We equip rehabilitation clinics and need a powered hip and knee exoskeleton for gait training, with a two-wheeled walker on which the patient keeps balance.
It will be built and repaired in a small workshop with ordinary machines, and used by therapists on several patients a day.

1. Volume: 60 sets a year.
2. Patients weigh up to 100 kg. Adjust to 385 to 475 mm from hip joint to knee joint, 495 to 610 mm from knee joint to shoe sole, and 350 to 420 mm across the hips.
3. Each hip and knee gives 90 N·m continuously, 150 N·m in short peaks, and 117 degrees a second.
4. Hips move from 15 degrees back to 120 degrees forward, and knees from straight to 115 degrees. Ankles yield 10 degrees each way and return by themselves.
5. The therapist has a stop within reach. After a stop, a power failure or a broken control lead, the knees must hold the patient.
6. Patients come seated from a wheelchair. The device must open to let their legs in.
7. No powered joint may open a gap that takes a finger.
8. One hour of training on a charge. Batteries are changed without tools.
9. Patients wear their own flat shoes. The device raises the foot by 20 mm at most.
10. The whole set weighs 35 kg at most. The therapist steadies the patient from behind, with up to 400 N upward on the device.
11. The walker carries 500 N on each grip, adjusts from 870 to 950 mm grip height, passes a 900 mm doorway and folds to a thickness of 220 mm or less.
12. Use is indoors and dry.

## Design

**What the patient asks of the frame**

The patient's weight passes through the patient's own bones to the foot plates. The frame carries itself and turns the joints. Two knees at 150 N·m lift 1000 N acting 300 mm behind them, which is the start of rising from a chair. That peak sizes the drives; walking sets their speed.

**Decisions**

1. **The hip drive sits on the torso and the knee drive on the thigh.** With both on the thigh, end to end, they need 285 + 315 = 600 mm, and the shortest thigh has 370 mm. Side by side they double the bulk there. The hip drive therefore stands beside the pelvis, raked back 21 degrees.

2. **A ball screw works a crank; there is no gearbox on the joint axis.** Motor, brake and encoder are 77 mm long before any gear is added. On the axis they would stick out sideways, where the knee now reaches only 40 mm from the leg's plane. At the widest hip setting the covers measure 571 mm across and pass the walker's grips by 37 mm a side, of which the leg cable takes nearly 20, so that room does not exist. A 14 x 2 screw stands at right angles to the joint axis instead, and two 82 mm links turn a 48 mm crank.

3. **The numbers of the drive.** The crank's effective lever runs from 26 to 48 mm, so the ratio runs from 82 to 151.
   - Continuous torque at the shortest lever: 1.3 N·m x 82 x 0.85 = 90 N·m.
   - Speed at the longest lever: 3000 rpm / 151 = 119 degrees a second.
   - Peak: the motor's 3 N·m would give about 210 N·m, so the servo drive limits it to 150 N·m.
   - Screw force at 150 N·m: 3.1 kN in mid range and 5.7 kN at full hip flexion, against 10 kN static.
   - Each link then carries 3.9 kN: 135 MPa beside its larger bore, in 42CrMo4, and 64 MPa on a bush rated for 80.
   - Each pivot bearing takes about 3.9 kN at that point, hence full-complement 6904s.
   - Two acetal shoes guide the nut's carriage and keep side loads off the screw.

4. **The knees have brakes.** A self-locking trapezoidal screw needs none, but at about one third efficiency it leaves 1.3 x 82 / 3 = 36 N·m. A spring-applied 1.5 N·m brake on each knee motor holds 1.5 x 87 = 130 N·m at the worst angle, before friction helps. The hips have no brake and go free.

5. **The mouths of the drive cases are closed.** Crank and arm sweep through an open mouth. A printed guard turns with them and fills the space between. Behind the crank, the knee has a long wall. At the hip the arm swings back to where that wall would stand, so a rolled stainless shutter follows the guard, drawn by a light spring.

6. **The thigh swings out 45 degrees.** A detachable leg would mean parting its cable at every transfer. A hinge 88 mm below the hip axis leaves drive and cable connected, and a spring plunger latches it.

7. **Lengths adjust on round bars.** These are turned, run in close-fitting bores and are gripped by slit clamps. A pin in a long slot stops rotation and ends the travel. At full length 52 mm of the thigh bar and 48 mm of the shank rod stay engaged. The slots lie on the neutral axis, so the 22 mm thigh bar sees 148 MPa at 150 N·m, in 7075.

8. **The hips adjust on a 12 mm slide.** Each drive bolts to a 7075 slide, clamped to the pelvic block by two M8 screws. Two more M8 screws set 4 degrees of side tilt each way. At 150 N·m the drive pries on one of these with 150 / 0.078 = 1.9 kN.

9. **The ankles are sprung.** A motor and screw alone would add 0.66 kg at the far end of each leg. A rocker presses one of two 207 N/mm die springs on a lever that grows from 33 to 35 mm: about 4.5 N·m a degree after preload. At 12 degrees the spring is 8.7 mm short of its free length, or 17%, and gives about 64 N·m.

10. **The foot plate is thin but solid where it bends.** The 7.5 mm 7075 plate has pockets only from the instep forward and a shallow recess at the heel. With mat, sensor foil and tread the stack is 13.5 mm.

11. **Supply and stop.** Two 48 V, 5 Ah packs slide into docks behind sprung catches. Diodes keep one pack from feeding the other, so energy returned when the patient sits down cannot go back into them. A 3.3 ohm resistor takes it: 57.5² / 3.3 = 1 kW. The stop key, a broken controller cord or the watchdog clears one latch. The drives then lose enable and supply, and the knee brakes close.

12. **The walker.** Its sides are 25.4 x 1.2 mm 6061 tube. With 500 N in the middle of the 322 mm top, bending is at most 40 N·m, or 76 MPa. The sides lean in by 3 degrees for stability and fold about the front legs.

**Making 60 sets a year**

- Drive cases, lids, sectors, ankles and foot plates: milled aluminium, anodised. There are four case patterns, 60 of each a year. Castings would need a tool for each and still need machining for seats and tracks. Pockets have corners of about 3 mm, for an ordinary end mill.
- Shafts, pins, bars, bearing housings and motor cans: turned.
- Links, cuffs and frame plates: cut from sheet. The shin shell and thigh support are then bent.
- Covers, guards and battery cases: printed PA12, mostly with 2 mm walls, since each shape is needed only 60 or 120 times a year. Keys: printed resin.
- Walker: bent, coped and welded tube, powder coated.
- Bought: motors, ball screws, bearings, brakes, encoders, servo drives, cells, die springs, buckles, wheels and tips.

**Cables**

One braided cable per leg carries separately screened phase and signal cores. It passes the front of the hip, is tied to the thigh and forms a free loop before the knee drive. Two loose turns in the foot cable follow the shank's length.

**Assembly and service**

1. Bolt up pelvic block, back plate and side rails; fit docks, resistor and power board.
2. Build each linkage on its pivot shaft, slide it into the case, fit screw and nut, and close the lid on two dowels.
3. Add thrust bearings with their housing, locknut, rotor, motor can, end bell, at the knees the brake, and last the encoder.
4. Hang hip drives, thighs, knee drives, shanks and feet.
5. Lay the legs' cables, then close the frame.
6. Fit covers, thigh cuffs, batteries, pads and harness.

For service the motor covers part in halves, and the motor can comes off with its stator after its radial screws are out.

**Check against the brief**

1. Volume: to be confirmed against the workshop's machine hours. No piece needs its own moulding or casting tool.
2. Fit: met. Thigh 370 to 490 mm, knee to sole 480 to 630 mm, 339 to 434 mm between the hip discs. Resetting these for the next patient takes hex keys on eight clamp screws; therapists must try how long that takes.
3. Torque and speed: to be tested at each joint. The calculated 90 N·m and 119 degrees a second leave almost no margin, and the torque rests on an efficiency of 0.85. At full hip flexion the shoes carry 0.9 times the screw's force, so their friction counts most there. Continuous hip torque is probably missed in deep flexion: at 120 degrees the shoes carry 0.6 times that force, and with a friction of 0.2 for acetal and 0.9 for the screw's efficiency, 1.3 x 83 x 0.9 / (1 + 0.6 x 0.2) = 87 N·m is left. The carriage needs rollers instead of shoes, or the hip a stronger motor. The 150 N·m peak has the motor's 210 N·m behind it. Peak torque at full speed is missed: the servo drive's limit of 300 W allows 150 N·m up to 300 x 0.85 / 150 = 1.7 rad/s, or 97 degrees a second. Continuous torque at full speed is missed when all four joints need it at once: that takes 4 x 184 W / 0.85 = 865 W, and the supply gives 600 W continuously. Question to the buyer: must these torques be there at full speed? If so, each drive's limit rises to at least 150 x 2.04 / 0.85 = 360 W and the supply to at least 865 W, both plus the heat lost in motors and servo drives, with larger fuses, cables and packs. The model keeps to 300 W and 600 W.
4. Travel: met. Hip -20 to 135, knee 0 to 130, ankle 12 degrees each way.
5. Stop: missed in a deep knee bend with these brakes, and to be tested with stronger ones. At the full 130 degrees the brakes hold 1000 N acting 260 mm behind both knees, or 130 mm behind one. Beyond that they rely on friction in the drive. The 300 mm of rising from a chair they hold up to about 108 degrees, where they give 1.5 x 100 = 150 N·m. Before release each knee needs a brake of at least 2 N·m, for 2 x 87 = 174 N·m; it will be heavier, and its fit must be checked, as the cover leaves only 6 mm for more length. No such brake is chosen yet, and the model still shows those of 1.5 N·m. The test must include the frame's own weight, which the knees hold besides the 1000 N. The stop key is within the therapist's reach, on the hand controller about 50 mm above the handle.
6. Transfer: 45 degrees of opening, to be tried with patients.
7. Fingers: guarded over the full travel, to be checked with a test finger.
8. One hour: to be tested. 480 Wh allows a mean of 480 W. Battery change without tools: met, as a finger pulls each catch back with 8 N.
9. Foot height: met, 13.5 mm on the mat and 16.8 mm over the plate that holds the foot binding.
10. Mass: the budget is 26 kg, but the pieces add up to an estimated 30 kg. That is over budget and within the limit; to be weighed. Handle: 400 N puts only about 120 N of pull on its upper or lower pair of screws; to be load tested.
11. Walker: grips at 845 to 968 mm and 830 mm overall width, both met. The grip load gives 76 MPa in the top tube; welds, snap buttons and wheel axles are to be load tested. Folded thickness: met. The rails reach 139 mm ahead of the front legs' axes and the latch paddles 78 mm behind them, 139 + 78 = 217 mm in all. The welding jig must keep the rails' reach within the 3 mm left. Paddles that end at 88 mm would make it 227 mm; the shorter ones take about a fifth more finger force.
12. Dry use: met. The motor covers are vented and keep no liquid out.

Weak spots that stay open:
- At full hip flexion the leg cable bends on about 30 mm, where about 50 is usual. It needs a route or loop that bends on 50 mm, or a cable rated for 30, and then a flex test.
- With 1000 N on the ball of the foot, the foot plate reaches an estimated 250 MPa; to be load tested. Every step repeats this, so its fatigue life must be worked out first; the foot height leaves 3 mm for a thicker plate.
- Spring rates, bearing ratings, fuse curve and watchdog times need the suppliers' confirmation.

One more: beside the hip joint the leg cable stands out nearly 20 mm further than the covers, and a caught cable can bring the patient down. With the grips 644 mm apart, the covers would pass them by 17 mm at the widest setting, and the cable would use that up. The grips therefore stand 684 mm apart: the arms reach wider, and about 17 mm remains beside the cable. Before release the cable must be tried in the walker.

design.py (build123d, millimetres) builds the pieces and their assembly, and ends with product, the parts list, where each made piece names the folder of its shop programs. Its other words: bodies: what moves as one, the first standing still; joins: how the copies of a body hold; joints: a tree, each at 0 in the pose drawn; stops: copies that meet at the end of a range; loops: pins that close a linkage; couples: gears, screws, belts and cables; followers: pushed along until they touch; springs: their two ends; order: each copy with the way it comes from, and how far; show: about six seconds of the product at work; limbs: a latch, tab or flap that bends as part of its piece; carries: the load of its use; yearly: how many are made in a year; spec: the ratings, loads, sizes and flows of such a product; drives: what moves each axis; balances: it walks, flies, swims or balances; harnesses: wires and cables with their ends, holds and runs, cut to length. Part 1 of 5:

FILE: design.py
"""Powered hip and knee exoskeleton for gait training, with its two-wheeled walker.

The wearer faces -x and his left side is -y. Leg pieces have x backward, y outward and z up their link.
Drive pieces have the joint's axis along y, the ball screw along z, and x from the joint toward the screw.
"""

import functools
import math
from contextlib import contextmanager

from build123d import *


# Links and ranges
LEG_Y, WIDTH_RANGE = 208, (-10, 37.5)  # 360 to 455 between the hip cases
THIGH, THIGH_RANGE = 425, (370, 490)
SHANK, SHANK_RANGE = 470, (390, 540)  # 480 to 630 from knee to sole
KNEE_AHEAD, KNEE_ZERO = 16, 2  # the knee lies ahead of the thigh bar, and is straight at this angle to it
HIP_RANGE, KNEE_RANGE = (-20, 135), (0, 130)
TILT, SWING, ANKLE = 4, 45, 12
FOOT_UP = 70  # with the knee bent so far, shank length and ankle run through their ranges clear of the floor
LEAN, HIP_RAKE = 4, 21
SIDES = {"left": -1, "right": 1}
THIGH_ANGLE = {"left": -6, "right": 11.5}
SHANK_ANGLE = {"left": -10.5, "right": 4.5}

# Fits
RUN, PRESS, SEAT_FIT, BOND, LEAD_IN = 0.05, 0.04, 0.01, 0.06, 0.5
JOURNAL_PLAY, BUSH_PLAY = 0.03, 0.02  # an f7 journal under its size, and a fitted plain bush over it
PIN_GRIP = 0.02  # an open hole that holds an ISO 2338 m6 key, stop or cross pin is reamed so much under its size
PITCH = {2.5: 0.45, 3: 0.5, 4: 0.7, 5: 0.8, 6: 1, 8: 1.25}
CLEAR = {2.5: 2.9, 3: 3.4, 4: 4.5, 5: 5.5, 6: 6.6, 8: 9}
TAPPING_PILOT, WASHER_T = 2.3, 1.6

# Drive: a 14 x 2 ball screw turns the sector's crank through two links, 82 to 151 to 1; 42CrMo4 is cut from heat-treated stock
SCREW_X, SCREW_D, LEAD, SCREW_FOOT = 40, 14, 2, 48.5
NUT_D, NUT_H, NUT_NOSE, NUT_THREAD = 25, 22, 8, (22, 1.5)
CRANK_R, LINK, CRANK_START = 48, 82, 47  # the crank's angle from the case's x when the joint is fully extended
ARM_START = {"hip": HIP_RAKE - HIP_RANGE[0], "knee": KNEE_ZERO - KNEE_RANGE[0]}  # the sector's turn in the case, fully extended
ARM_END = {"hip": HIP_RAKE - HIP_RANGE[1], "knee": KNEE_ZERO - KNEE_RANGE[1]}  # and fully flexed
SECTOR_R, SECTOR_HALF, CRANK_HALF, HUB_R, GUARD_EDGE = 57.5, 14.4, 9.7, 14, -10.5
ARM = {"hip": (-HUB_R, 5.5), "knee": (-11, 11)}
GUARD_SCREWS = {-1: (19, -27), 1: (33, -16)}  # along the crank and across it
LINK_T, LINK_Y, LINK_HALF, WRIST_D, CRANK_PIN_D, CRANK_PIN_END = 4.76, 9.9, 4.5, 15, 12, 10
WAY, NECK, CARRIAGE, SHOE_D = 18, 12, (-11, 25, 41), 19  # the carriage's foot, head and top are measured from its trunnions
SHOE_PLAY = 0.1  # between each shoe and its way
BUFFER_T, EXTENSION_BUFFER, FLEXION_BUFFER, FLEXION_BUFFER_AT = 4, (4.5, 28), (12, 28), 23
PIVOT_D, PIVOT_SEAT, PIVOT_RING, PIVOT_LIP, PIVOT_END = 20, 37, 25, 32, 24  # two 6904 bearings
PIVOT_FLOAT = 0.15  # they are pressed on the shaft and slide into H7 seats, with this end play under the lid's lip

# Drive case, its inside
INNER, SIDE, BOSS, BOSS_D = 15, 18, 26, 42
CASE_BACK, CASE_FRONT, CHEEK_FRONT, CEILING, CASE_TOP = -1, 68, 65, 183, 193
CHEEK = [(CASE_BACK, 50, 12), (-23, 34, 8), (-23, -26, 22), (15, -60, 28), (CHEEK_FRONT, -34, 58), (CHEEK_FRONT, 30, 8), (CASE_FRONT, 40, 6)]
HIP_CHEEK = [*CHEEK[:2], (-23, -62, 22), (CHEEK_FRONT, -62, 60)]
LIP = {"hip": -14, "knee": -55}  # the wall round the sector ends at this angle, more than a finger short of the arm
LID_SCREWS = {kind: [lowest, (64, 50), (64, 95), (64, 140), (64, 170), (3, 189), (3, 40)] for kind, lowest in (("hip", (61.3, 21)), ("knee", (60.5, -5)))}
LID_DOWELS = {"hip": [(13, 26), (61.5, 35)], "knee": [(13, 26), (61.5, 20)]}
DOWEL_SLIP, DOWEL_SLOT = 4.02, 4.6  # the lid has a reamed hole for the first dowel, and for the second a slot that points at it
COVER_SCREW = (63, 188)
LEG_COVER_SCREWS = [(3, 66), (3, 150)]
MOTOR_SCREWS = [(x, y) for x in (-17.5, 17.5) for y in (-7.5, 7.5)]

# The shutter in the mouth of each hip case. Its angles are from the case's x, with the hip fully extended
SHUTTER_R, SHUTTER_T, SHUTTER_HALF, SHUTTER_TRAVEL, SHUTTER_SPARE = 58.5, 1.21, 16.3, 62, 1.5
SHUTTER_EDGE, SHUTTER_SHOULDER, SHUTTER_TIP, SHUTTER_LUG = -32, 42, 53, 39
LUG = [(2.4, 20), (1.1, 24), (2, 27)]  # half width and top of root, neck and head
TRACK_WIDTH, TRACK_DEPTH, TRACK_WIDE, TRACK_FROM = 1.7, 1.5, 6, -42  # beside the case's wall only a thick cutter reaches
RETURN_D, RETURN_WIRE, RETURN_Y, RETURN_PIN = 6, 0.5, 22, (26, -46)

# Motor, along the screw
CAN_D, CAN_BORE, STATOR_D, ROTOR_D, TAIL_D = 54, 48, 50, 28, 15
THRUST_D, THRUST_BORE, THRUST_T, THRUST = 26, 10, 8, (CEILING, 195)  # two 7000 B bearings, back to back on the housing's web
HOUSING_TOP, LOCKNUT_T, SLEEVE_Z, CROSS_PIN_Z = THRUST[1] + THRUST_T, 4, 207.3, 210
STACK, BELL = (212, 247), (251, 257, 259)
SHANK_D, SHAFT_D, SHAFT_FLAT, SLEEVE_D, SLEEVE_COLLAR = 8, 6, 2.5, 16, 20
BRAKE_H, ENCODER_H, MOUNT_R = 24, 8, 20
LEAD_ANGLE, LEAD_Z = 142, 209
CAN_SCREW_Z = (199, 254)

# Covers
WALL = 2
COVER_TOP, VENTS = {"hip": 285, "knee": 315}, {"hip": 6, "knee": 8}
COVER_X, COVER_HALF, COVER_DEPTH, DOME, SADDLE_HALF = 35, 31, 35.6, 24, 20
COVER_TIP = [(28, 156.5), (38.5, 156.5, 8), (54.5, 175)]  # the skin that slopes down to the case ends here, 1 thick
LEG_COVER_X, LEG_COVER_Z, LEG_COVER_TOP = 18, (52, 196), 40
LEG_BOARD, LEG_BOARD_AT, LEG_BOARD_HOLES = (20, 64), (11.5, 130), [(0, -14), (0, 14)]
LEG_HEADERS = [("Micro-Fit", 0, -1, 5), ("Micro-Fit", 0, 1, 3)]
CAP_TOP, CAP_ROOF, CAP_GRIP, STUD_D, STUD_H = 33, 30.5, 6, 6.5, 2  # cover screws hold by 4 in their bosses, and end 1 short of the inside
CAP_SCREWS, DISC_SCREWS = [(0, 28), (24, -14)], [(0, -31), (0, 31)]
BOARD_T, SPACER, PEG_INSET = 1.6, 3.2, {"Micro-Fit": 4.68, "Mini-Fit": 4.1}

# Thigh
SPINE, SPINE_KEY_Z, SPINE_ROUND, ROUND_END, BAR_D = (60, 219), 178, 12, 172, 22
CLAMP_AT, SLIT_SAW, SLIT_AT, SLIT = (-37, 208), 80, (-54, 203), 2
HINGE_Z, HINGE_D, STOP_R, STOP_SLOT, LATCH_R = -88, 12, 18, (4.1, 5), 40  # the thigh swings out here for donning
FORK, FORK_GAP, FORK_ROOT, FORK_ENDS = (-HUB_R, 33), (-3, 22), -70, (-100, -139)
PLUNGER_D, PLUNGER_THREAD, PLUNGER_STROKE = 8, (12, 1.5), 8.5
HEAD, HEAD_PIN_Z, HEAD_INBOARD = (-150, -107), -132, -32.5
BAR = (-323, -110.5)  # at the shortest thigh its end stays clear of the knee case's cheek
SUPPORT_T, SUPPORT_Z, SUPPORT_SCREWS = 6.35, (-215, -155), [(x, HEAD_PIN_Z + z) for x in (-8, 12) for z in (-12, 12)]
THIGH_R = 72

# Shank
SOCKET, TUBE, TUBE_D, SHANK_ROD_D = (-100, -50), (-270, -56), 25, 19
SOCKET_HALF, TUBE_PIN_Z = 17, -68
SHANK_KEY_Z, COLLAR = -232, (-270, -250)
SHANK_ROD, ROCKER_TOP, ROCKER_PIN_Z = (46, 318), 72, 58
SHIN_AT, SHIN_R, SHIN_FLAT, SHIN_Z, SHIN_T = (-14, -84), 46, 12, (-198, -68), 1.9
BRACKET_Z, BOW_H, SHIN_SCREW, WING_SCREW, EYE_PITCH = (-147, -119), 16, 6, 30, 14  # the outer screws stand so many degrees round the bends
SHIN_KEY, KEY_SEAT, KEYWAY = (5, 3, 28), 1.9, 1.3  # parallel key DIN 6885-3, and its depth in tube and bracket

# Ankle and foot
SOLE, MAT_T, PLATE_T, FOIL_T, TREAD_T = 90, 2, 7.5, 1, 3
PLATE_FLOOR, HEEL_RECESS = 1.8, 3
PLATE_Z = -SOLE - MAT_T
ANKLE_HEIGHT = SOLE + MAT_T + PLATE_T + FOIL_T + TREAD_T
HEEL, TOE, FOOT_Y = 60, -230, -76
ANKLE_BACK, ANKLE_HALF, ANKLE_LID_T, ANKLE_WIDE = -17.5, 13, 2.66, 48
ANKLE_SIDE = [(-36, PLATE_Z, 2), (36, PLATE_Z, 2), (ANKLE_WIDE, -44, 12), (ANKLE_WIDE, 10, 8), (34, 32, 3), (-27, 32, 4), (-27, 13, 6), (-ANKLE_WIDE, 7, 8), (-ANKLE_WIDE, -44, 12)]
ANKLE_SCREWS = [(s * x, z) for x, z in ((21, 16), (42.5, -46)) for s in (-1, 1)]
FOOT_SCREWS, HEEL_SCREWS = (-28, 0, 28), (14, 32)
BINDING_X, BINDING_T, BINDING_H, BINDING_HALF = -85, 3, 98, 51
BINDING_PLATE, BINDING_SCREWS = (64, 74, 2.28), [(x, y) for x in (-16, 16) for y in (-26, 0, 26)]
LEVER, LEVER_DROP, LEVER_HALF, NOSE, CROWN, STOP_KNOB_Z, ANKLE_PIN_D = 33, 12, 9, 5, 20, 24, 10
SPRING_D, SPRING_FITTED, TAPPET_T, TAPPET_STROKE, SEAT_T = (25, 12.5), 49.5, 3, 7.4, 6

# Torso: x behind the hip axis, z above it
BACK_X, BACK_T, REAR_X, REAR_T = 136, 3.04, 190, 3.04
FRAME_Y, RAIL_Y, FRAME_Z, PANEL_TOP = 82, 77, (122, 590), 318
BLOCK_Y, BLOCK_Z, SLIDE_X, SLIDE_T, SLIDE_H = 125, (-10, 100), 150, 12, 90
CLAMP_Y, CLAMP_Z, TILT_Z, TILT_R = 105, (22, 68), 45, 33  # clamps of hip width and abduction
BLOCK_SCREWS = [(y, z) for y in (-60, 60) for z in (-4, 94)]
LIP_Z = (-5, 95)
PELVIC_SCREWS, RAIL_FOOT_SCREWS = ([(s * y, z) for s in (-1, 1) for z in LIP_Z] for y in (40, RAIL_Y))
RAIL_FRONT_Z, PANEL_SCREW_Z, POST_Z, REAR_SCREW_Z = (175, 256, 350, 570), (165, 304), (335, 520), 578
TRUNK_HOLE, DOCK_HOLE, DOCK_SCREWS = (166, 143), (165, 254), [(147, 238), (183, 238)]
HANDLE_X, HANDLE_Z, HANDLE_BAR, HANDLE_ROUND = (241, 254), (320, 532), 20, 6  # the fingers have 48 to the rear plate and 32 to the computer cover
BATTERY_X, BATTERY_Y, BATTERY_Z = (143, 188), (85, 165), (272, 558)
BATTERY_PLUG, BATTERY_SCREWS, BATTERY_WALL, BATTERY_PLAY = (165.5, 121), (114, 150), 2.2, 0.3
PLUG_NEST, PLUG_SCREWS, SOCKET_FLOAT, SOCKET_SEAT, FLANGE_T = 7, (-14, 14), 0.8, 5, 2.3
GROOVE_Y, GROOVE_DEPTH, NOTCH_Y, NOTCH_Z = (91, 94), 1.5, 102, (388, 412)
GUIDE_Z, GUIDE_SCREWS = (345, 440), [(152, 400), (176, 400)]
CATCH_Y, CATCH_ROOT, CATCH_T, CATCH_BITE, CATCH_SWING = (95, 111), 361, 3, 1.8, 6
COMPUTER_Z, COMPUTER_X, COMPUTER_SKIRT = (410, 535), 214, 12
COMPUTER_SCREWS = [(y, z) for y in (-48, 48) for z in (452, 521)]
POWER_BOARD, POWER_Z, POWER_STANDOFF = (132, 196), 288, 37
POWER_HOLES = [(x, y) for x in (-61, 61) for y in (-72, 92)]
LEG_SOCKETS = {"motors": ("Mini-Fit", 15.8, 4), "knee signals": ("Micro-Fit", 36.5, 5), "hip signals": ("Micro-Fit", 56.5, 4)}
RESISTOR_SOCKET, RESISTOR_Z, RESISTOR_FOOT, RESISTOR_SCREWS = ("Mini-Fit", 0, 1, 2), 470, 3, [(y, z) for y in (-18.5, 18.5) for z in (-17.5, 17.5)]
SERVO, SERVO_AT = (46, 55, 15.4), [(x, y) for x in (-30, 30) for y in (-50, 8)]
COMPUTER_BOARD, COMPUTER_BOARD_Z = (80, 64), 488
COMPUTER_HOLES = [(x, y) for x in (-35, 35) for y in (-27, 27)]
PENDANT_AT, PENDANT_TILT, PENDANT_SPLIT, PENDANT_H = (220, 0, 563), 50, 8, 24
PENDANT_SCREWS = [(x, y) for x in (-72, 82) for y in (-18, 18)]
PENDANT_BOARD, PENDANT_BOARD_X = (168, 46), 7
DISPLAY_X, DISPLAY, STOP_KEY_X = -20, (94, 32), 88
KEYS = {"Centre key": [(58, 0, 0)], "Arrow key": [(58, 13, 0), (58, -13, 180)], "Side key": [(71, 0, 0), (45, 0, 180)], "Menu key": [(44, -14, 0)], "Stop key": [(STOP_KEY_X, 0, 0)]}
CRADLE_SCREWS, CRADLE_MAGNETS = [(y, 562) for y in (-52, 52)], (-22, 22)
CRADLE_PEGS, PEG_D, PEG_H, PEG_SLOT = (-36, 36), 6, 4, 0.5  # keep the controller from twisting or sliding on its magnets; the second enters a slot
PAD_T, CLOTH, WEB, FLAP_T, STRAP_T, LINING, NAP = 20, 2, 2, 4, 4, 6, 0.2
PAD_X = BACK_X - BACK_T - PAD_T
PAD_EDGE = [(0, 30), (135, 30, 30), (135, 410, 150), (84, 500, 150), (84, 586, 25), (-84, 586, 25), (-84, 500, 150), (-135, 410, 150), (-135, 30, 30), (-1, 30)]
WRAP_Z, WRAP_H, WRAP_FRONT, WRAP_Y, WRAP_R, SIDE_STRAP_Z = 215, 220, -168, 152, 105, (178, 262)
WRAP_BACK, WRAP_EAR, WRAP_DIP, HEM = -8, 30, 16, 6
SIDE_BUCKLE_X, SIDE_SLANT, PULL_ANGLE, PULL = 92, 11, 35, 36  # a side strap's end leaves the flap so far round its bend, as a tab of this length
SHOULDER_YAW, SHOULDER_Y, STERNUM_Z, STERNUM_BUCKLE_Y, SLIDER_BAR = 14, 50, 505, -52, (15, 10)
BIGHT, BAR_R, LADDER_PITCH, CLASP_PITCH, SIDE_PITCH, TAB = 2 * WEB + 0.1, 2, 13, 36, 52, 40  # half the width of a fold, and the distances between a buckle's bars
STRAP_BAR, STRAP_BAR_SCREWS, SIDE_BAR_Y = (12, 50, 3.04), (-15, 15), 128
CHEST_X, CHEST_Z, CHEST_SLANT, CHEST_REACH, ANCHOR_T = -250, 440, 50, 156, 2.28
ANCHOR_Z = round(CHEST_Z - CHEST_REACH * math.sin(math.radians(CHEST_SLANT)), 1)

# Walker
WALKER_Y, GRIP_Z, GRIP_X, FRONT_RAKE, REAR_RAKE = 342, 968, (-288, 34), 10, 6
SPLAY = 3  # the sides lean in, so that the line from wheel to tip lies 36 outside the grip
WALKER_D, OUTER_D, CROSS_D, BRACE_D, TUBE_WALL, OUTER_WALL, BEND_R = 25.4, 28.575, 22.225, 19.05, 1.2, 1.4, 64
UPPER_LEG, LOWER_LEG_FROM, LEG_BUTTON, LEG_STEP, LEG_IN = 720, 600, 640, 25, {"front": 158.9, "rear": 162.1}  # six heights
BUTTON_D, BUTTON_TOP, BUTTON_STROKE = 8, 15.3, 3.2
FOLD = {"left": 100, "right": 88}  # the left side folds into the bow of the rails, and the right lies behind it
FOLD_PIN_AT, FOLD_SLOT, PADDLE_PIVOT, PADDLE_SWING, PADDLE_HALF = 104, 5.4, (26, 16), 7.5, 8
WHEEL_D, WHEEL_WIDTH, BRACE_Z, WALKER_AWAY = 127, 24, 571, 1200
CROSS_AT, CROSS_OUT, WALKER_SLEEVE, LATCH_AT = (165, 290), 128, (95, 315), 118


# Sketches
def polar(r, degrees, centre=(0, 0)):
    return centre[0] + r * math.cos(math.radians(degrees)), centre[1] + r * math.sin(math.radians(degrees))


def corner(before, point, after):
    """Start, middle and end of the arc that rounds a corner (x, y, radius), and the angle turned to the left."""
    a, p, b = (Vector(*q[:2]) for q in (before, point, after))
    radius = point[2] if len(point) > 2 else 0
    u, v = (p - a).normalized(), (b - p).normalized()
    turn = math.atan2(u.cross(v).Z, u.dot(v))
    if not radius:
        return p, p, p, math.degrees(turn)
    reach = radius * math.tan(abs(turn) / 2)
    return p - u * reach, p + (v - u).normalized() * (radius / math.cos(turn / 2) - radius), p + v * reach, math.degrees(turn)


def outline(points):
    """The face inside corners (x, y) or (x, y, radius)."""
    arcs = [corner(points[k - 1], p, points[(k + 1) % len(points)]) for k, p in enumerate(points)]
    edges = []
    for (start, middle, end, _), following in zip(arcs, arcs[1:] + arcs[:1]):
        if (end - start).length > 1e-6:
            edges.append(Edge.make_three_point_arc(start, middle, end))
        if (following[0] - end).length > 1e-6:
            edges.append(Edge.make_line(end, following[0]))
    face = Face(Wire(edges))
    return face if face.normal_at().Z > 0 else -face


def rect(x0, x1, y0, y1, r=0):
    return outline([(x0, y0, r), (x1, y0, r), (x1, y1, r), (x0, y1, r)])


def disc(d, at=(0, 0)):
    return Face(Wire.make_circle(d / 2, Plane((*at, 0))))


def hexagon(across, turn=0, r=0):
    return outline([(*polar(across / math.sqrt(3), turn + 60 * k), r) for k in range(6)])


def straight_slot(start, end, width):
    with BuildSketch(mode=Mode.PRIVATE) as sketch:
        SlotCenterPoint((Vector(start) + Vector(end)) / 2, end, width)
    return sketch.face()


def arc_slot(centre, r, start, end, width):
    with BuildSketch(mode=Mode.PRIVATE) as sketch:
        SlotArc(Edge.make_three_point_arc(*(polar(r, a, centre) for a in (start, (start + end) / 2, end))), width)
    return sketch.face()


# Features. A sketch across x is drawn in (y, z), one across y in (x, z), one across z in (x, y).
X, Y, Z = Vector(1, 0, 0), Vector(0, 1, 0), Vector(0, 0, 1)
ACROSS = {"x": (Plane.YZ, X), "y": (Plane.XZ, Y), "z": (Plane.XY, Z)}
hole_table = []


def laid(sketch, axis, level):
    plane, way = ACROSS[axis]
    return Pos(way * level) * (plane * sketch)


def pad(sketch, axis, start, end, mode=Mode.ADD):
    extrude(laid(sketch, axis, min(start, end)), abs(end - start), dir=ACROSS[axis][1], mode=mode)


def cut(sketch, axis, start, end):
    pad(sketch, axis, start, end, Mode.SUBTRACT)


def spin(profile, mode=Mode.ADD):
    """Revolves (diameter, z) about z."""
    revolve(laid(outline([(d / 2, z) for d, z in profile]), "y", 0), Axis.Z, mode=mode)


def holes(points, along, d, depth, kind="drill", through=True, mouth=0, head=None, pitch=None, cone=0):
    """Drilled, reamed, bored or tapped holes. mouth: the countersink's diameter; head: a counterbore (d, depth); cone: the drill's point."""
    pitch = pitch or PITCH.get(d) if kind == "tap" else None
    mouth = mouth or (d + 2 * LEAD_IN if kind in ("ream", "bore") else 0)
    wall = [(mouth / 2, 0), (d / 2, (mouth - d) / 2)] if mouth > d else [(d / 2, 0)]
    if head:
        wall = [(head[0] / 2, 0), (head[0] / 2, head[1]), (d / 2, head[1])]
    wall.append((d / 2, depth))
    if pitch and not through:
        wall += [((d - pitch) / 2, depth), ((d - pitch) / 2, depth + 3 * pitch)]
    tool = Solid.revolve(laid(outline([(0, 0), *wall, (0, wall[-1][1] + cone)]), "y", 0), 360, Axis.Z)
    add([Plane(p, z_dir=along) * tool for p in points], mode=Mode.SUBTRACT)
    hole_table.extend(dict(at=Vector(p), along=Vector(along), d=d, depth=depth, kind=kind, through=through, mouth=mouth, head=head, pitch=pitch) for p in points)


def tapped(points, along, d, depth, through=False, pitch=None):
    holes(points, along, d, depth, "tap", through, pitch=pitch)


def reamed(points, along, d, depth, through=True):
    holes(points, along, d, depth, "ream", through)


def socket(points, along, d, depth):
    holes(points, along, d, depth, "ream", through=False, cone=0.3 * d)


def countersunk(points, along, m, depth):
    holes(points, along, CLEAR[m], depth, mouth=2.24 * m)


def on_x(x, points):
    return [(x, y, z) for y, z in points]


def on_y(y, points):
    return [(x, y, z) for x, z in points]


def on_z(z, points):
    return [(x, y, z) for x, y in points]


def blend(sections, axis, mode=Mode.ADD, ruled=False):
    """Lofts through (sketch, level)."""
    loft([laid(sketch, axis, level) for sketch, level in sections], ruled=ruled, mode=mode)


# Bands: a flat blank (length, height) bent along a path of corners, which is its middle seen along z
def stretches(path):
    """Each straight and bend in turn: start, heading, length, radius, turn."""
    out, here = [], Vector(*path[0][:2])
    for before, point, after in zip(path, path[1:], path[2:]):
        start, _, end, turn = corner(before, point, after)
        heading = (Vector(*point[:2]) - Vector(*before[:2])).normalized()
        out += [(here, heading, (start - here).length, 0, 0), (start, heading, point[2] * math.radians(abs(turn)), point[2], turn)]
        here = end
    last = Vector(*path[-1][:2]) - here
    return out + [(here, last.normalized(), last.length, 0, 0)]


def length_of(path):
    return sum(s[2] for s in stretches(path))


def beside(path, gap):
    """The path that runs so far to the left of this one."""
    lefts = [Z.cross(Vector(*b[:2]) - Vector(*a[:2])).normalized() for a, b in zip(path, path[1:])]
    out = []
    for p, u, v in zip(path, lefts[:1] + lefts, lefts + lefts[-1:]):
        q = Vector(*p[:2]) + (u + v) * (gap / (1 + u.dot(v)))
        out.append((q.X, q.Y, p[2] - gap * math.copysign(1, u.cross(v).Z)) if len(p) > 2 else (q.X, q.Y))
    return out


def strip(path, t, z0, z1, r=0):
    return rect(0, length_of(path), z0, z1, r), path, t


def band(blank, path, t):
    run, solids = 0, []
    for start, heading, length, radius, turn in stretches(path):
        plane = Plane(start, x_dir=heading, z_dir=heading.cross(Z))
        for patch in (blank & rect(run, run + length, -2000, 2000)).faces():
            if radius:
                box = patch.bounding_box()
                section = Plane(start, x_dir=Z.cross(heading), z_dir=heading) * rect(-t / 2, t / 2, box.min.Y, box.max.Y)
                way = math.copysign(1, turn)
                solids.append(Solid.revolve(section, abs(turn), Axis(start + Z.cross(heading) * radius * way, Z * way)))
            else:
                solids.append(Solid.extrude(plane * (Pos(-run, 0, -t / 2) * patch), plane.z_dir * t))
        run += length
    add(solids)


def bent_tube(path, d):
    solids = []
    for start, heading, length, radius, turn in stretches(path):
        ring = Plane(start, x_dir=Z, z_dir=heading) * (disc(d) - disc(d - 2 * TUBE_WALL)).faces()[0]
        way = math.copysign(1, turn)
        solids.append(Solid.revolve(ring, abs(turn), Axis(start + Z.cross(heading) * radius * way, Z * way)) if radius else Solid.extrude(ring, heading * length))
    add(solids)


# The list of pieces
pieces, makers = {}, {}
AL7075, AL6061, AL5052, STAINLESS, STEEL = "aluminium 7075-T6", "aluminium 6061-T6", "aluminium 5052-H32", "stainless steel 303", "alloy steel 42CrMo4"
ANODISED, POWDER, NYLON, WEBBING, GREY = "#202124 anodised aluminium", "black paint", "#26272a plastic", "#19191b fabric", "#45484e plastic"


def listed(name, **entry):
    """Enters a piece in the list; its function is run once, and its solid carries its hole table."""
    def enter(function):
        @functools.cache
        def make():
            hole_table.clear()
            part = function()
            part.holes = list(hole_table)
            return part
        pieces[name], makers[name] = entry, make
        return make
    return enter


def made(name, material, finish, **more):
    return listed(name, folder=name.lower().replace(" ", "_"), material=material, finish=finish, **more)


def bought(name, sold_as, material, finish, grams, **more):
    return listed(name, bought=sold_as, material=material, finish=finish, grams=grams, **more)


def other_hand(make):
    original = make()
    with BuildPart() as part:
        add(original)
        mirror(about=Plane.XZ, mode=Mode.REPLACE)
    hole_table[:] = [{**h, **{key: Vector(h[key].X, -h[key].Y, h[key].Z) for key in ("at", "along")}} for h in original.holes]
    return part.part


def thread(male, d, start, end, pitch=None):
    return {"male": male, "d": d, "pitch": pitch or PITCH[d], "from": list(start), "to": list(end)}


# Drive cases
HIP_DRIVE = Rot(0, HIP_RAKE, 0)
SLIDE_WAY = Vector(math.cos(math.radians(HIP_RAKE)), 0, math.sin(math.radians(HIP_RAKE)))
CASE_SIDE = [*CHEEK, (CASE_FRONT, CASE_TOP, 1), (CASE_BACK, CASE_TOP, 1)]
TRACK_SHORT = math.degrees(math.sqrt(TRACK_WIDTH ** 2 - SHUTTER_T ** 2) / 2 / SHUTTER_R)  # the shutter's corners stop in the track's round ends
TRACK = SHUTTER_EDGE - SHUTTER_TRAVEL + TRACK_SHORT, SHUTTER_SHOULDER + SHUTTER_SPARE - TRACK_SHORT
LUG_SLOT = SHUTTER_LUG - SHUTTER_TRAVEL - 3, TRACK[1]
SADDLE_SCREW = 10
FLANK_WAY, FRONT_WAY = Vector(*on_y(0, [polar(1, 25)])), Vector(*on_x(0, [polar(1, 130)]))
FLANK_SCREW, FRONT_SCREW = Vector(64, -SIDE, 140), Vector(CASE_BACK, 2, 102)
FLANK_TIE, FRONT_TIE = FLANK_SCREW - FLANK_WAY * SADDLE_SCREW, FRONT_SCREW - FRONT_WAY * SADDLE_SCREW


def on_spur(x, z):
    """A point of the torso, in the hip drive's (x, z)."""
    return polar(math.hypot(x, z), math.degrees(math.atan2(z, x)) + HIP_RAKE)


def turned_by(degrees, points):
    """Corners turned about the joint's axis."""
    return [(*polar(math.hypot(x, z), math.degrees(math.atan2(z, x)) + degrees), *r) for x, z, *r in points]


def wrist_z(crank):
    """The height of the carriage's trunnions at this angle of the crank."""
    x, z = polar(CRANK_R, crank)
    return z + math.sqrt(LINK ** 2 - (SCREW_X - x) ** 2)


LEDGE = round(wrist_z(CRANK_START) + CARRIAGE[2] + BUFFER_T, 1)


def case_inside(kind):
    """What hip and knee case share: the carriage's ways, the room for the sector, the seats, and the holes for lid, motor and covers."""
    back, front, slot, seat = SCREW_X - WAY, SCREW_X + WAY, THRUST_D / 2 + 0.3, ARM[kind][0] - BUFFER_T
    way = [(WAY, LEDGE - 13, 3), (WAY + 3, LEDGE - 8, 3), (WAY + 3, LEDGE, 2.9), (slot, LEDGE, 0), (slot, CEILING, 2.9)]
    room = [polar(90, LIP[kind]), (*polar(front, LIP[kind]), 0), (front, front * math.tan(math.radians(LIP[kind] / 2)), front - 0.1),
            *((SCREW_X + x, z, r) for x, z, r in way), *((SCREW_X - x, z, r) for x, z, r in way[::-1]), (back, 4, 1), (8, 4),
            *turned_by(ARM_END[kind], [(seat, 0), (seat, -45)]), (-60, 0), (-60, -90), (90, -90)]
    cut(outline(room) + disc(PIVOT_SEAT + 2), "y", -INNER, INNER)
    bosses = [p for low, high in ((147, 153), *[(FRONT_SCREW.Z - 3, FRONT_SCREW.Z + 3)] * (kind == "hip"), (62, 70)) for p in ((1, high + 6, 3), (6.5, high, 3), (6.5, low, 3), (1, low - 6, 3))]
    cut(outline([(back - 3.5, 33, 3), (back - 3.5, LEDGE - 16, 3), (back - 6.5, LEDGE - 11, 3), (back - 6.5, 185, 3), (1, 185, 3), *bosses, (1, 49, 3), (6.5, 43, 3), (6.5, 33, 3)]), "y", -INNER, INNER)
    for z in (55, 100):
        cut(rect(front + 2.4, CASE_FRONT - 1.8, z, z + 35, 2.85), "y", -INNER, INNER)
    pad(disc(BOSS_D), "y", -BOSS, -SIDE)
    holes([(0, -INNER, 0)], -Y, PIVOT_SEAT, PIVOT_END - INNER, "bore", through=False, mouth=PIVOT_SEAT)
    cut(disc(PIVOT_SEAT + 0.6), "y", -INNER - 0.8, -INNER)  # leads the bearing in
    cut(disc(PIVOT_LIP), "y", -PIVOT_END - 0.8, -PIVOT_END)
    tapped(on_y(INNER, LID_SCREWS[kind] + LEG_COVER_SCREWS + [COVER_SCREW]), -Y, 3, 8)
    tapped(on_y(-SIDE, [COVER_SCREW]), Y, 3, 9)
    reamed(on_y(INNER, LID_DOWELS[kind]), -Y, 4, 8, through=False)
    holes([(SCREW_X, 0, CASE_TOP)], -Z, THRUST_D, CASE_TOP - CEILING + 3, "bore")
    tapped([(SCREW_X + x, y, CASE_TOP) for x, y in MOTOR_SCREWS], -Z, 4, 12)


@made("Hip case right", AL7075, ANODISED)
def make_hip_case_right():
    low, high = on_spur(SLIDE_X, 0), on_spur(SLIDE_X, SLIDE_H)
    with BuildPart() as part:
        pad(outline([*HIP_CHEEK, (CHEEK_FRONT, 37, 12), (*low, 2), (*high, 2), (CASE_FRONT, 140, 6), *CASE_SIDE[-2:]]), "y", -SIDE, INNER)
        case_inside("hip")
        outer = SHUTTER_R + TRACK_WIDTH / 2
        cut(arc_slot((0, 0), outer - TRACK_WIDE / 2, TRACK_FROM, TRACK[1] + 3, TRACK_WIDE), "y", -INNER - TRACK_DEPTH, INNER)
        cut(arc_slot((0, 0), SHUTTER_R, TRACK[0], TRACK_FROM + 1, TRACK_WIDTH), "y", -INNER - TRACK_DEPTH, -INNER)
        cut(outline([(69, 44, 6), (*on_spur(SLIDE_X - 21, 8), 6), (*on_spur(SLIDE_X - 21, SLIDE_H + 1), 6), (69, 133, 6)]), "y", -SIDE, INNER - 3)
        socket(on_y(0, [on_spur(SLIDE_X, TILT_Z)]), -SLIDE_WAY, 10, 13)
        tapped(on_y(0, [on_spur(SLIDE_X, TILT_Z + r) for r in (-TILT_R, TILT_R)]), -SLIDE_WAY, 8, 14)
        for at in DISC_SCREWS:
            pad(disc(STUD_D, at), "y", -SIDE - STUD_H, -SIDE)
        tapped(on_y(-SIDE - STUD_H, DISC_SCREWS[:1]), Y, 3, SIDE + STUD_H - INNER, through=True)
        tapped(on_y(-SIDE - STUD_H, DISC_SCREWS[1:]), Y, 3, 6)
        tapped([FRONT_SCREW], X, 4, 7.5, through=True)
        tapped([FLANK_SCREW], Y, 4, 8)
    return part.part


@made("Hip case left", AL7075, ANODISED)
def make_hip_case_left():
    return other_hand(make_hip_case_right)


SPINE_BACK, SPINE_HOLES = -KNEE_AHEAD - INNER, [(1 - KNEE_AHEAD, 76 + 20 * k) for k in range(5)]


@made("Knee case left", AL7075, ANODISED)
def make_knee_case_left():
    ear = [(-44, SPINE[1], 3), (-44, 197, 3), (SPINE_BACK, 190, 6)]
    with BuildPart() as part:
        pad(outline([(*CHEEK[0][:2], 5), *CHEEK[1:], CASE_SIDE[-2], (CASE_BACK - 1, CASE_TOP, 4.1), (CASE_BACK - 1, SPINE[1], 1), *ear,
                     (SPINE_BACK, SPINE[0], 2), (CASE_BACK, SPINE[0], 4.1)]), "y", -SIDE, INNER)
        for y, s in ((INNER, 1), (-SIDE, -1)):
            x, edge = SPINE_BACK, y - s * SPINE_ROUND
            cutter = (rect(x - 2, x + SPINE_ROUND, edge, y) - disc(2 * SPINE_ROUND, (x + SPINE_ROUND, edge))).faces()[0]
            cut(cutter, "z", SPINE[0], ROUND_END)
            revolve(laid(cutter, "z", ROUND_END), Axis((x - 2, 0, ROUND_END), -Y), 90, mode=Mode.SUBTRACT)
        case_inside("knee")
        reamed([(-KNEE_AHEAD, 0, SPINE[1])], -Z, BAR_D, SPINE[1] - SPINE[0])
        reamed([(-KNEE_AHEAD, INNER, SPINE_KEY_Z)], -Y, 5 - PIN_GRIP, INNER + SIDE)
        holes(on_y(-SIDE, SPINE_HOLES), Y, 5, SIDE - 8)
        cut(disc(30) - disc(17), "y", -BOSS, 0.4 - BOSS)
        holes(on_y(INNER, [CLAMP_AT]), -Y, CLEAR[6], INNER, through=False)
        tapped(on_y(-SIDE, [CLAMP_AT]), Y, 6, SIDE - SLIT / 2, through=True)
        cut(disc(SLIT_SAW, SLIT_AT), "y", -SLIT / 2, SLIT / 2)
    return part.part


@made("Knee case right", AL7075, ANODISED)
def make_knee_case_right():
    return other_hand(make_knee_case_left)


LEG_BOARD_SCREWS = [(LEG_BOARD_AT[0] + x, LEG_BOARD_AT[1] + y) for x, y in LEG_BOARD_HOLES]


def dowel_slot(kind):
    """The centres of the slot's two ends."""
    first, second = (Vector(p) for p in LID_DOWELS[kind])
    return [tuple(second + (second - first).normalized() * s * (DOWEL_SLOT - DOWEL_SLIP) / 2)[:2] for s in (-1, 1)]


def drive_lid(kind, edge, studs):
    pad(outline(edge), "y", INNER, SIDE)
    pad(disc(BOSS_D), "y", SIDE, BOSS)
    for at in studs:
        pad(disc(STUD_D, at), "y", SIDE, SIDE + STUD_H)
    holes([(0, INNER, 0)], Y, PIVOT_SEAT, PIVOT_END + PIVOT_FLOAT - INNER, "bore", through=False)
    cut(disc(PIVOT_LIP), "y", PIVOT_END, BOSS)
    countersunk(on_y(SIDE, LID_SCREWS[kind] + LEG_COVER_SCREWS), -Y, 3, SIDE - INNER)
    holes(on_y(INNER, [COVER_SCREW]), Y, CLEAR[3], SIDE - INNER)
    reamed(on_y(INNER, LID_DOWELS[kind][:1]), Y, DOWEL_SLIP, SIDE - INNER)
    cut(straight_slot(*dowel_slot(kind), DOWEL_SLIP), "y", INNER, SIDE)
    blend([(straight_slot(*dowel_slot(kind), DOWEL_SLIP + 2 * (LEAD_IN - deep)), INNER + deep) for deep in (0, LEAD_IN)], "y", Mode.SUBTRACT, ruled=True)
    tapped(on_y(INNER, studs), Y, 3, SIDE + STUD_H - INNER, through=True)


@made("Hip lid right", AL7075, ANODISED)
def make_hip_lid_right():
    with BuildPart() as part:
        drive_lid("hip", [*HIP_CHEEK, *CASE_SIDE[-4:]], CAP_SCREWS)
        cut(arc_slot((0, 0), SHUTTER_R, *TRACK, TRACK_WIDTH), "y", INNER, INNER + TRACK_DEPTH)
        cut(arc_slot((0, 0), SHUTTER_R, *LUG_SLOT, TRACK_WIDTH), "y", INNER, SIDE)
        holes(on_y(INNER, [RETURN_PIN]), Y, 3, SIDE - INNER)
    return part.part


@made("Hip lid left", AL7075, ANODISED)
def make_hip_lid_left():
    return other_hand(make_hip_lid_right)


@made("Drive lid A", AL7075, ANODISED)
def make_drive_lid_a():
    with BuildPart() as part:
        drive_lid("knee", CASE_SIDE, CAP_SCREWS + LEG_EARS)
        tapped(on_y(INNER, LEG_BOARD_SCREWS + [(LEG_COVER_X, MOUTH_Z + SADDLE_SCREW)]), Y, 3, SIDE - INNER, through=True)
    return part.part


@made("Drive lid B", AL7075, ANODISED)
def make_drive_lid_b():
    return other_hand(make_drive_lid_a)


# Sectors, links and carriage
SWING_STOPS = [polar(STOP_R, s * SWING / 2 - 90, (0, HINGE_Z)) for s in (-1, 1)]


def on_crank(kind, points):
    return turned_by(CRANK_START - ARM_START[kind], points)


def arm_side(kind):
    """The hub with the hip's fork or the knee's socket."""
    rear = ARM[kind][1]
    hub = [(rear, -14, 6), (HUB_R, -7, 8), (HUB_R, HUB_R, HUB_R)]
    if kind == "knee":
        flank = [(SOCKET_HALF, SOCKET[0], 1), (SOCKET_HALF, SOCKET[1], 5), (rear, SOCKET[1] + 11, 8), *hub]
        return outline([*flank, *((-x, z, r) for x, z, r in flank[::-1])])
    (front, back), (near, far), (short, long) = FORK, FORK_GAP, FORK_ENDS
    return outline([(front, HUB_R, HUB_R), (front, short, 1), (near, short, 1), (near, FORK_ROOT, 3.5), (far, FORK_ROOT, 3.5), (far, long, 1), (back, long, 1),
                    (back, FORK_ROOT + 4, 10), (rear, FORK_ROOT + 18, 12), *hub])


def sector(kind, heel_radius, root, radius):
    """Crank and arm in one piece. The crank hooks round the foot of the rear way, and blends into the arm at the height root."""
    hook = [(0, HUB_R), (HUB_R, HUB_R, 9), (HUB_R, 1.5, 3.3), (23.2, 1.5, 4), (23.2, 38, 20), (27, 62), (55, 55)]
    heel = on_crank(kind, [(65, GUARD_EDGE + 0.3), (CRANK_R + 2, GUARD_EDGE + 0.3, 6), (20, -45, heel_radius)])
    rear = ARM[kind][1]
    pad(outline([*turned_by(-ARM_START[kind], hook), *heel, (rear, root, radius), (rear, root - 14), (0, root - 14), (-5, 0)]) & disc(2 * SECTOR_R), "y", -CRANK_HALF, CRANK_HALF)
    pad(arm_side(kind), "y", -SECTOR_HALF, SECTOR_HALF)
    pad(disc(PIVOT_RING - 0.5), "y", -INNER, INNER)
    reamed([(0, INNER, 0)], -Y, PIVOT_D, 2 * INNER)
    reamed(on_y(CRANK_HALF, on_crank(kind, [(CRANK_R, 0)])), -Y, CRANK_PIN_D + 2, 2 * CRANK_HALF)
    for s, at in GUARD_SCREWS.items():
        tapped(on_y(s * CRANK_HALF, on_crank(kind, [at])), -Y * s, 3, 7)


@made("Hip sector", AL7075, ANODISED)
def make_hip_sector():
    (front, back), far = FORK, FORK_GAP[1]
    with BuildPart() as part:
        sector("hip", 17, -36, 5)
        reamed([(back, 0, HINGE_Z)], -X, HINGE_D, back - front)
        reamed(on_x(back, SWING_STOPS), -X, 4 - PIN_GRIP, back - far)  # the stop pin goes into the outer one
        tapped([(back, 0, HINGE_Z - LATCH_R)], -X, PLUNGER_THREAD[0], back - far, through=True, pitch=PLUNGER_THREAD[1])
    return part.part


@made("Knee sector", AL7075, ANODISED)
def make_knee_sector():
    with BuildPart() as part:
        sector("knee", 22, -25, 10)
        socket([(0, 0, SOCKET[0])], Z, TUBE_D, TUBE[1] - SOCKET[0])
        reamed([(SOCKET_HALF, 0, TUBE_PIN_Z)], -X, 6 - PIN_GRIP, 2 * SOCKET_HALF)
    return part.part


def sector_guard(kind):
    """A smooth drum between crank and arm. Behind the crank, the knee's mouth is closed by its long wall and the hip's by the shutter, which rests on a rib."""
    with BuildPart() as part:
        pad(disc(2 * SECTOR_R) & outline([*on_crank(kind, [(0, GUARD_EDGE), (80, GUARD_EDGE)]), (90, -90), (0, -90)]), "y", -SECTOR_HALF, SECTOR_HALF)
        if kind == "hip":
            pad(disc(2 * (SHUTTER_R + WALL)) & outline([(0, 0), (0, -80), polar(80, SHUTTER_EDGE - ARM_START[kind])]), "y", -SECTOR_HALF, SECTOR_HALF)
        cut(Pos(0.2, 0) * arm_side(kind) + disc(2 * (SCREW_X - WAY) + 5), "y", -SECTOR_HALF, SECTOR_HALF)
        cut(disc(2 * (SECTOR_R - WALL)), "y", WALL - SECTOR_HALF, SECTOR_HALF - WALL)
        for s, at in GUARD_SCREWS.items():
            pad(disc(12, *on_crank(kind, [at])), "y", s * CRANK_HALF, s * SECTOR_HALF)
            countersunk(on_y(s * SECTOR_HALF, on_crank(kind, [at])), -Y * s, 3, SECTOR_HALF - CRANK_HALF)
    return part.part


@made("Hip guard", "PA12", NYLON)
def make_hip_guard():
    return sector_guard("hip")


@made("Knee guard", "PA12", NYLON)
def make_knee_guard():
    return sector_guard("knee")


def shutter_run(angle):
    return SHUTTER_R * math.radians(angle - SHUTTER_EDGE)


SHUTTER_FIELDS = [(0, shutter_run(SHUTTER_SHOULDER), -SHUTTER_HALF, SHUTTER_HALF), (0, shutter_run(SHUTTER_TIP), 0.7 - LINK_Y, LINK_Y - 0.7),
                  *((shutter_run(SHUTTER_LUG) - half, shutter_run(SHUTTER_LUG) + half, foot, top) for (half, top), (_, foot) in zip(LUG, [(0, 0), *LUG]))]


@made("Hip shutter right", "stainless steel 304", "stainless steel")
def make_hip_shutter_right():
    """Runs in tracks of case and lid. Its spring draws it out after the guard, so that it covers the gap that the crank leaves from 58 degrees of flexion on."""
    with BuildPart() as part:
        for start, end, near, far in SHUTTER_FIELDS:
            section = Rot(0, -SHUTTER_EDGE - math.degrees(start / SHUTTER_R), 0) * rect(SHUTTER_R - SHUTTER_T / 2, SHUTTER_R + SHUTTER_T / 2, near, far)
            revolve(section, -Axis.Y, math.degrees((end - start) / SHUTTER_R))
    return part.part


@made("Hip shutter left", "stainless steel 304", "stainless steel")
def make_hip_shutter_left():
    return other_hand(make_hip_shutter_right)


RETURN_SPRING = "stainless extension spring with loops, 0.5 x 6, free length 30, 0.09 N/mm, extends to 95"


def return_spring(length):
    """length: between the middles of its loops."""
    with BuildPart() as part:
        pad(disc(RETURN_D) - disc(RETURN_D - 2 * RETURN_WIRE), "z", RETURN_D / 2 + 1, length - RETURN_D / 2 - 1)
        for z, s in ((0, 1), (length, -1)):
            leg = rect(RETURN_D / 2 - RETURN_WIRE - 0.1, RETURN_D / 2 - 0.1, z, z + s * RETURN_D)
            pad(disc(RETURN_D, (0, z)) + leg - disc(RETURN_D - 2 * RETURN_WIRE, (0, z)), "y", -RETURN_WIRE / 2, RETURN_WIRE / 2)
    return part.part


@bought("Spring anchor", "grooved pin with neck DIN 1469 C 3 x 8", "steel", "steel", 0.4)
def make_spring_anchor():
    with BuildPart() as part:
        turned([*ends(3 + PRESS, -6.5, 0, 0.3)[:2], (3 + PRESS, -0.5), (2, -0.5), (2, 0.5), (3, 0.5), *ends(3, 0, 1.5, 0.3)[2:]])
    return part.part


@made("Link", STEEL, "blackened steel")
def make_link():
    """Pushes and pulls with 3.9 kN at most: 90 MPa in its shank."""
    low, high = CRANK_PIN_END / 2 + 4, WRIST_D / 2 + 4
    flank = [(low, -low, low), (low, 5, low), (LINK_HALF, 13, 8), (LINK_HALF, LINK - 17, 12), (high, LINK - 5, high), (high, LINK + high, high)]
    with BuildPart() as part:
        pad(outline([*flank, *((-x, z, r) for x, z, r in flank[::-1])]), "y", -LINK_T / 2, LINK_T / 2)
        reamed([(0, LINK_T / 2, 0)], -Y, CRANK_PIN_END, LINK_T)
        reamed([(0, LINK_T / 2, LINK)], -Y, WRIST_D + 2, LINK_T)
    return part.part


@made("Carriage", AL7075, ANODISED)
def make_carriage():
    """Carries the ball nut, a trunnion for each link, and two shoes that keep side loads off the screw."""
    foot, head, top = CARRIAGE
    flank = [(NECK, foot, 1), (NECK, head - 3, 6), (WAY - 0.7, top - 5, 3), (WAY - 0.7, top, 0)]
    with BuildPart() as part:
        pad(outline([*flank, *((-x, z, r) for x, z, r in flank[::-1])]), "y", -SECTOR_HALF, SECTOR_HALF)
        for s in (-1, 1):
            cut(rect(-WAY, WAY, foot, head) - disc(WRIST_D - RUN), "y", s * CRANK_HALF, s * SECTOR_HALF)
        holes([(0, 0, top)], -Z, SCREW_D + 0.5, top - foot)
        tapped([(0, 0, top)], -Z, NUT_THREAD[0], NUT_NOSE + 2.5, pitch=NUT_THREAD[1])
        reamed([(NECK, 0, 0)], -X, 6, 2 * NECK)
    return part.part


# Turned pieces: outside and inside as (diameter, z), from the bottom up
def ends(d, start, end, lead=LEAD_IN):
    """A cylinder with a lead-in at each end; a negative lead gives a bore's."""
    return [(d - 2 * lead, start), (d, start + abs(lead)), (d, end - abs(lead)), (d - 2 * lead, end)]


def turned(outside, inside=()):
    spin([*outside, *(inside[::-1] or [(0, outside[-1][1]), (0, outside[0][1])])])


def stepped_pin(d, length, seat):
    """Its last stretch is pressed into its hole; the rest is an f7 journal for a plain bush."""
    return [*ends(d - JOURNAL_PLAY, 0, 0)[:2], (d - JOURNAL_PLAY, length - seat), (d + PRESS, length - seat + 1), *ends(d + PRESS, 0, length)[2:]], []


JOURNAL, PIN_ENDS = ends(PIVOT_D + SEAT_FIT, -PIVOT_END, PIVOT_END), ends(CRANK_PIN_END + PRESS, -LINK_Y - LINK_T + 0.1, LINK_Y + LINK_T - 0.1, 0.3)
PIVOT_SHAFT = [*JOURNAL[:2], (PIVOT_D + SEAT_FIT, -INNER), (PIVOT_D + PRESS, 1 - INNER), (PIVOT_D + PRESS, INNER - 1), (PIVOT_D + SEAT_FIT, INNER), *JOURNAL[2:]], []

CRANK_PIN = [*PIN_ENDS[:2], (CRANK_PIN_END + PRESS, -LINK_Y), *ends(CRANK_PIN_D - JOURNAL_PLAY, -LINK_Y, LINK_Y, 0.3), (CRANK_PIN_END + PRESS, LINK_Y), *PIN_ENDS[2:]], []
SHOE = [*ends(6 + 2 * PRESS, -4, 0)[:2], (6 + 2 * PRESS, 0), (SHOE_D, 0), *ends(SHOE_D, 0, WAY - NECK - SHOE_PLAY)[2:]], []
WEB_Z = THRUST[0] + THRUST_T
BEARING_HOUSING = ([*ends(THRUST_D - 0.03, WEB_Z, 0, 0.3)[:2], (THRUST_D - 0.03, CASE_TOP), (CAN_D, CASE_TOP), (CAN_D, THRUST[1]), (CAN_BORE - 0.03, THRUST[1]), *ends(CAN_BORE - 0.03, 0, HOUSING_TOP)[2:]],
                   [(21, WEB_Z), (21, THRUST[1]), (THRUST_D, THRUST[1]), *ends(THRUST_D, 0, HOUSING_TOP, -LEAD_IN)[2:]])
MOTOR_CAN = ends(CAN_D, THRUST[1], BELL[1]), [(CAN_BORE, THRUST[1]), (CAN_BORE, STACK[0]), (STATOR_D, STACK[0]), *ends(STATOR_D, 0, BELL[1], -LEAD_IN)[2:]]
END_BELL = ([*ends(STATOR_D - 0.03, BELL[0], 0)[:2], (STATOR_D - 0.03, BELL[1]), (CAN_D, BELL[1]), *ends(CAN_D, 0, BELL[2])[2:]],
            [*ends(TAIL_D + SEAT_FIT, BELL[0], 0, -LEAD_IN)[:2], (TAIL_D + SEAT_FIT, BELL[2])])  # the tail bearing floats in it
ROTOR_SLEEVE = ([*ends(SLEEVE_COLLAR, SLEEVE_Z, 0, 0.3)[:2], (SLEEVE_COLLAR, STACK[0]), (SLEEVE_D - BOND, STACK[0]), *ends(SLEEVE_D - BOND, 0, STACK[1] + 1)[2:]],
                [(SHANK_D, SLEEVE_Z), (SHANK_D, STACK[1] + 1)])


@made("Pivot shaft", AL7075, "aluminium")
def make_pivot_shaft():
    with BuildPart() as part:
        turned(*PIVOT_SHAFT)
        holes([(0, 0, PIVOT_END)], -Z, 6.1, 3, through=False)
        holes([(0, 0, -PIVOT_END)], Z, 12, 39, through=False, cone=3.6)
    return part.part


@made("Crank pin", STEEL, "blackened steel")
def make_crank_pin():
    with BuildPart() as part:
        turned(*CRANK_PIN)
    return part.part


@made("Shoe", "acetal (POM)", "white plastic")
def make_shoe():
    with BuildPart() as part:
        turned(*SHOE)
    return part.part


def radial(d, angle, z):
    """Where a cross hole enters a cylinder, and its way."""
    return [(*polar(d / 2, angle), z)], -Vector(*polar(1, angle))


@made("Bearing housing", AL7075, "aluminium")
def make_bearing_housing():
    """The locknut draws a bearing against each face of its web, whatever their widths."""
    with BuildPart() as part:
        turned(*BEARING_HOUSING)
        holes(on_z(HOUSING_TOP, MOTOR_SCREWS), -Z, CLEAR[4], HOUSING_TOP - CASE_TOP, head=(7.5, 4))
        for angle in (-90, 90):
            tapped(*radial(CAN_BORE, angle, CAN_SCREW_Z[0]), 3, 6)
    return part.part


@made("Motor can", AL6061, ANODISED)
def make_motor_can():
    """With the stator bonded in, it slips over the rotor onto the bearing housing, and comes off the same way."""
    with BuildPart() as part:
        turned(*MOTOR_CAN)
        for s in (-1, 1):
            holes(*radial(CAN_D, s * LEAD_ANGLE, LEAD_Z - 1), 10, 6)
            for z in CAN_SCREW_Z:
                holes(*radial(CAN_D, s * 90, z), CLEAR[3], 3.5)
    return part.part


@made("End bell", AL6061, ANODISED)
def make_end_bell():
    with BuildPart() as part:
        turned(*END_BELL)
        tapped(on_z(BELL[2], [polar(MOUNT_R, 45 + 90 * k) for k in range(4)]), -Z, 3, BELL[2] - BELL[0], through=True)
        for angle in (-90, 90):
            tapped(*radial(STATOR_D, angle, CAN_SCREW_Z[1]), 3, 7)
    return part.part


@made("Rotor sleeve", AL7075, "aluminium")
def make_rotor_sleeve():
    with BuildPart() as part:
        turned(*ROTOR_SLEEVE)
        holes(*radial(SLEEVE_COLLAR, 0, CROSS_PIN_Z), 3, SLEEVE_COLLAR)
    return part.part


def ring(outer, inner, height):
    with BuildPart() as part:
        pad(disc(outer) - disc(inner) if inner else disc(outer), "z", 0, height)
    return part.part


def buffer(width, length):
    with BuildPart() as part:
        pad(rect(-width / 2, width / 2, -BUFFER_T / 2, BUFFER_T / 2), "y", -length / 2, length / 2)
    return part.part


@made("Flexion buffer", "TPU", "black plastic")
def make_flexion_buffer():
    return buffer(*FLEXION_BUFFER)


@made("Extension buffer", "TPU", "black plastic")
def make_extension_buffer():
    return buffer(*EXTENSION_BUFFER)


# Vented motor covers
def cover_section(depth, half):
    return outline([(COVER_X - depth, -half, half * 0.55), (COVER_X + depth, -half, half * 0.94), (COVER_X + depth, half, half * 0.94), (COVER_X - depth, half, half * 0.55)])


def cover_body(top, wall, mode):
    depth, half, dome = COVER_DEPTH - wall, COVER_HALF - wall, DOME - wall
    blend([(cover_section(15 - wall, SIDE - 0.5 - wall), 152), (cover_section(depth, half), CASE_TOP - 1)], "z", mode, ruled=True)
    blend([(cover_section(depth, half + belly), z) for belly, z in ((0, CASE_TOP - 1), (0.8, (CASE_TOP + top - DOME) / 2), (0, top - DOME))], "z", mode)
    crown = [polar(dome, angle) for angle in (0, 16, 32, 48, 64, 80)]
    blend([(cover_section(depth - dome + out, half - dome + out), top - DOME + up) for out, up in crown], "z", mode)


def motor_cover(kind, s):
    """One half of the clamshell; the halves meet in the drive's middle plane."""
    top = COVER_TOP[kind]
    with BuildPart() as part:
        cover_body(top, 0, Mode.ADD)
        cut(outline([(COVER_TIP[0][0], 150), *COVER_TIP, (COVER_TIP[-1][0], 150)]), "y", -SADDLE_HALF, SADDLE_HALF)
        pad(outline([(52, 156, 4), (73, 150, 1), (73, 198, 6), (69, 206.5), (56, 206.5)]), "y", -SADDLE_HALF, SADDLE_HALF)
        cover_body(top, WALL, Mode.SUBTRACT)
        pad(disc(9, COVER_SCREW), "y", -SADDLE_HALF, SADDLE_HALF)
        cut(rect(-10, CASE_FRONT + 0.3, 100, CASE_TOP + 0.3), "y", -SIDE, SIDE)
        if kind == "knee":  # clears the corner at the root of the thigh clamp
            cut(rect(-10, 2.5, 100, CASE_TOP + 2), "y", -SIDE, SIDE)
        pad(disc(9, (COVER_X, top - 13)), "y", -26.5, 26.5)
        cut(rect(-20, 90, 100, 400), "y", 0, -s * 50)
        for k in range(VENTS[kind]):
            z = top - 47.5 - 7.5 * k
            cut(rect(COVER_X - 2, COVER_X + 28, z, z + 3, 1.4), "y", s * 12, s * 40)
        for k in range(4):
            cut(rect(COVER_X - 5 - k, COVER_X + 8 + 2 * k, 166 + 6 * k, 168.6 + 6 * k, 1.2), "y", s * 12, s * 40)
        for k in range(2):
            cut(rect(COVER_X - 16, COVER_X + 2, top - 36 + 6 * k, top - 33.4 + 6 * k, 1.2), "y", s * 12, s * 40)
        cut(outline([(-5, 140), (30, 140), (30, 165, 2), (21, 172, 2), (21, CASE_TOP + 1, 2), (-5, CASE_TOP + 1)]), "y", s * 12, s * 40)  # way out for the leads
        holes(on_y(s * 40, [COVER_SCREW]), -Y * s, CLEAR[3], 40 - SIDE, head=(6.4, 40 - SADDLE_HALF))
        if s > 0:
            holes([(COVER_X, 40, top - 13)], -Y, 3.2, 40, head=(6.2, 36))
        else:
            holes([(COVER_X, 0, top - 13)], -Y, TAPPING_PILOT, 40)
    return part.part


@made("Hip cover A", "PA12", NYLON)
def make_hip_cover_a():
    return motor_cover("hip", 1)


@made("Hip cover B", "PA12", NYLON)
def make_hip_cover_b():
    return motor_cover("hip", -1)


@made("Knee cover A", "PA12", NYLON)
def make_knee_cover_a():
    return motor_cover("knee", 1)


@made("Knee cover B", "PA12", NYLON)
def make_knee_cover_b():
    return motor_cover("knee", -1)


def pivot_cap(edge, lead_angle, boss):
    """Holds the joint encoder on the lid's boss."""
    rim = [edge[-1], *edge, edge[0]]
    inset = lambda gap: outline(beside(rim, gap)[1:-1])
    blend([(inset(0), SIDE), (inset(0.6), CAP_TOP - 4), (inset(1.8), CAP_TOP - 1.2), (inset(4.5), CAP_TOP)], "y", ruled=True)
    pad(boss, "y", CAP_TOP, CAP_TOP + 1)
    cut(inset(3), "y", SIDE, CAP_ROOF)
    for at in CAP_SCREWS:
        pad(disc(10, at), "y", SIDE, CAP_TOP - 2)
    cut(disc(BOSS_D + 0.6), "y", SIDE, CAP_ROOF)
    cut(Rot(0, 0, lead_angle) * rect(0, 70, -3, 3), "y", SIDE, CAP_ROOF)
    holes(on_y(CAP_TOP, CAP_SCREWS), -Y, CLEAR[3], CAP_TOP - SIDE, head=(6.4, CAP_TOP - SIDE - CAP_GRIP))
    holes(on_y(SIDE, CAP_SCREWS), Y, STUD_D + 0.6, STUD_H, through=False)


ENCODER_LEAD = {"hip": 118, "knee": 62}
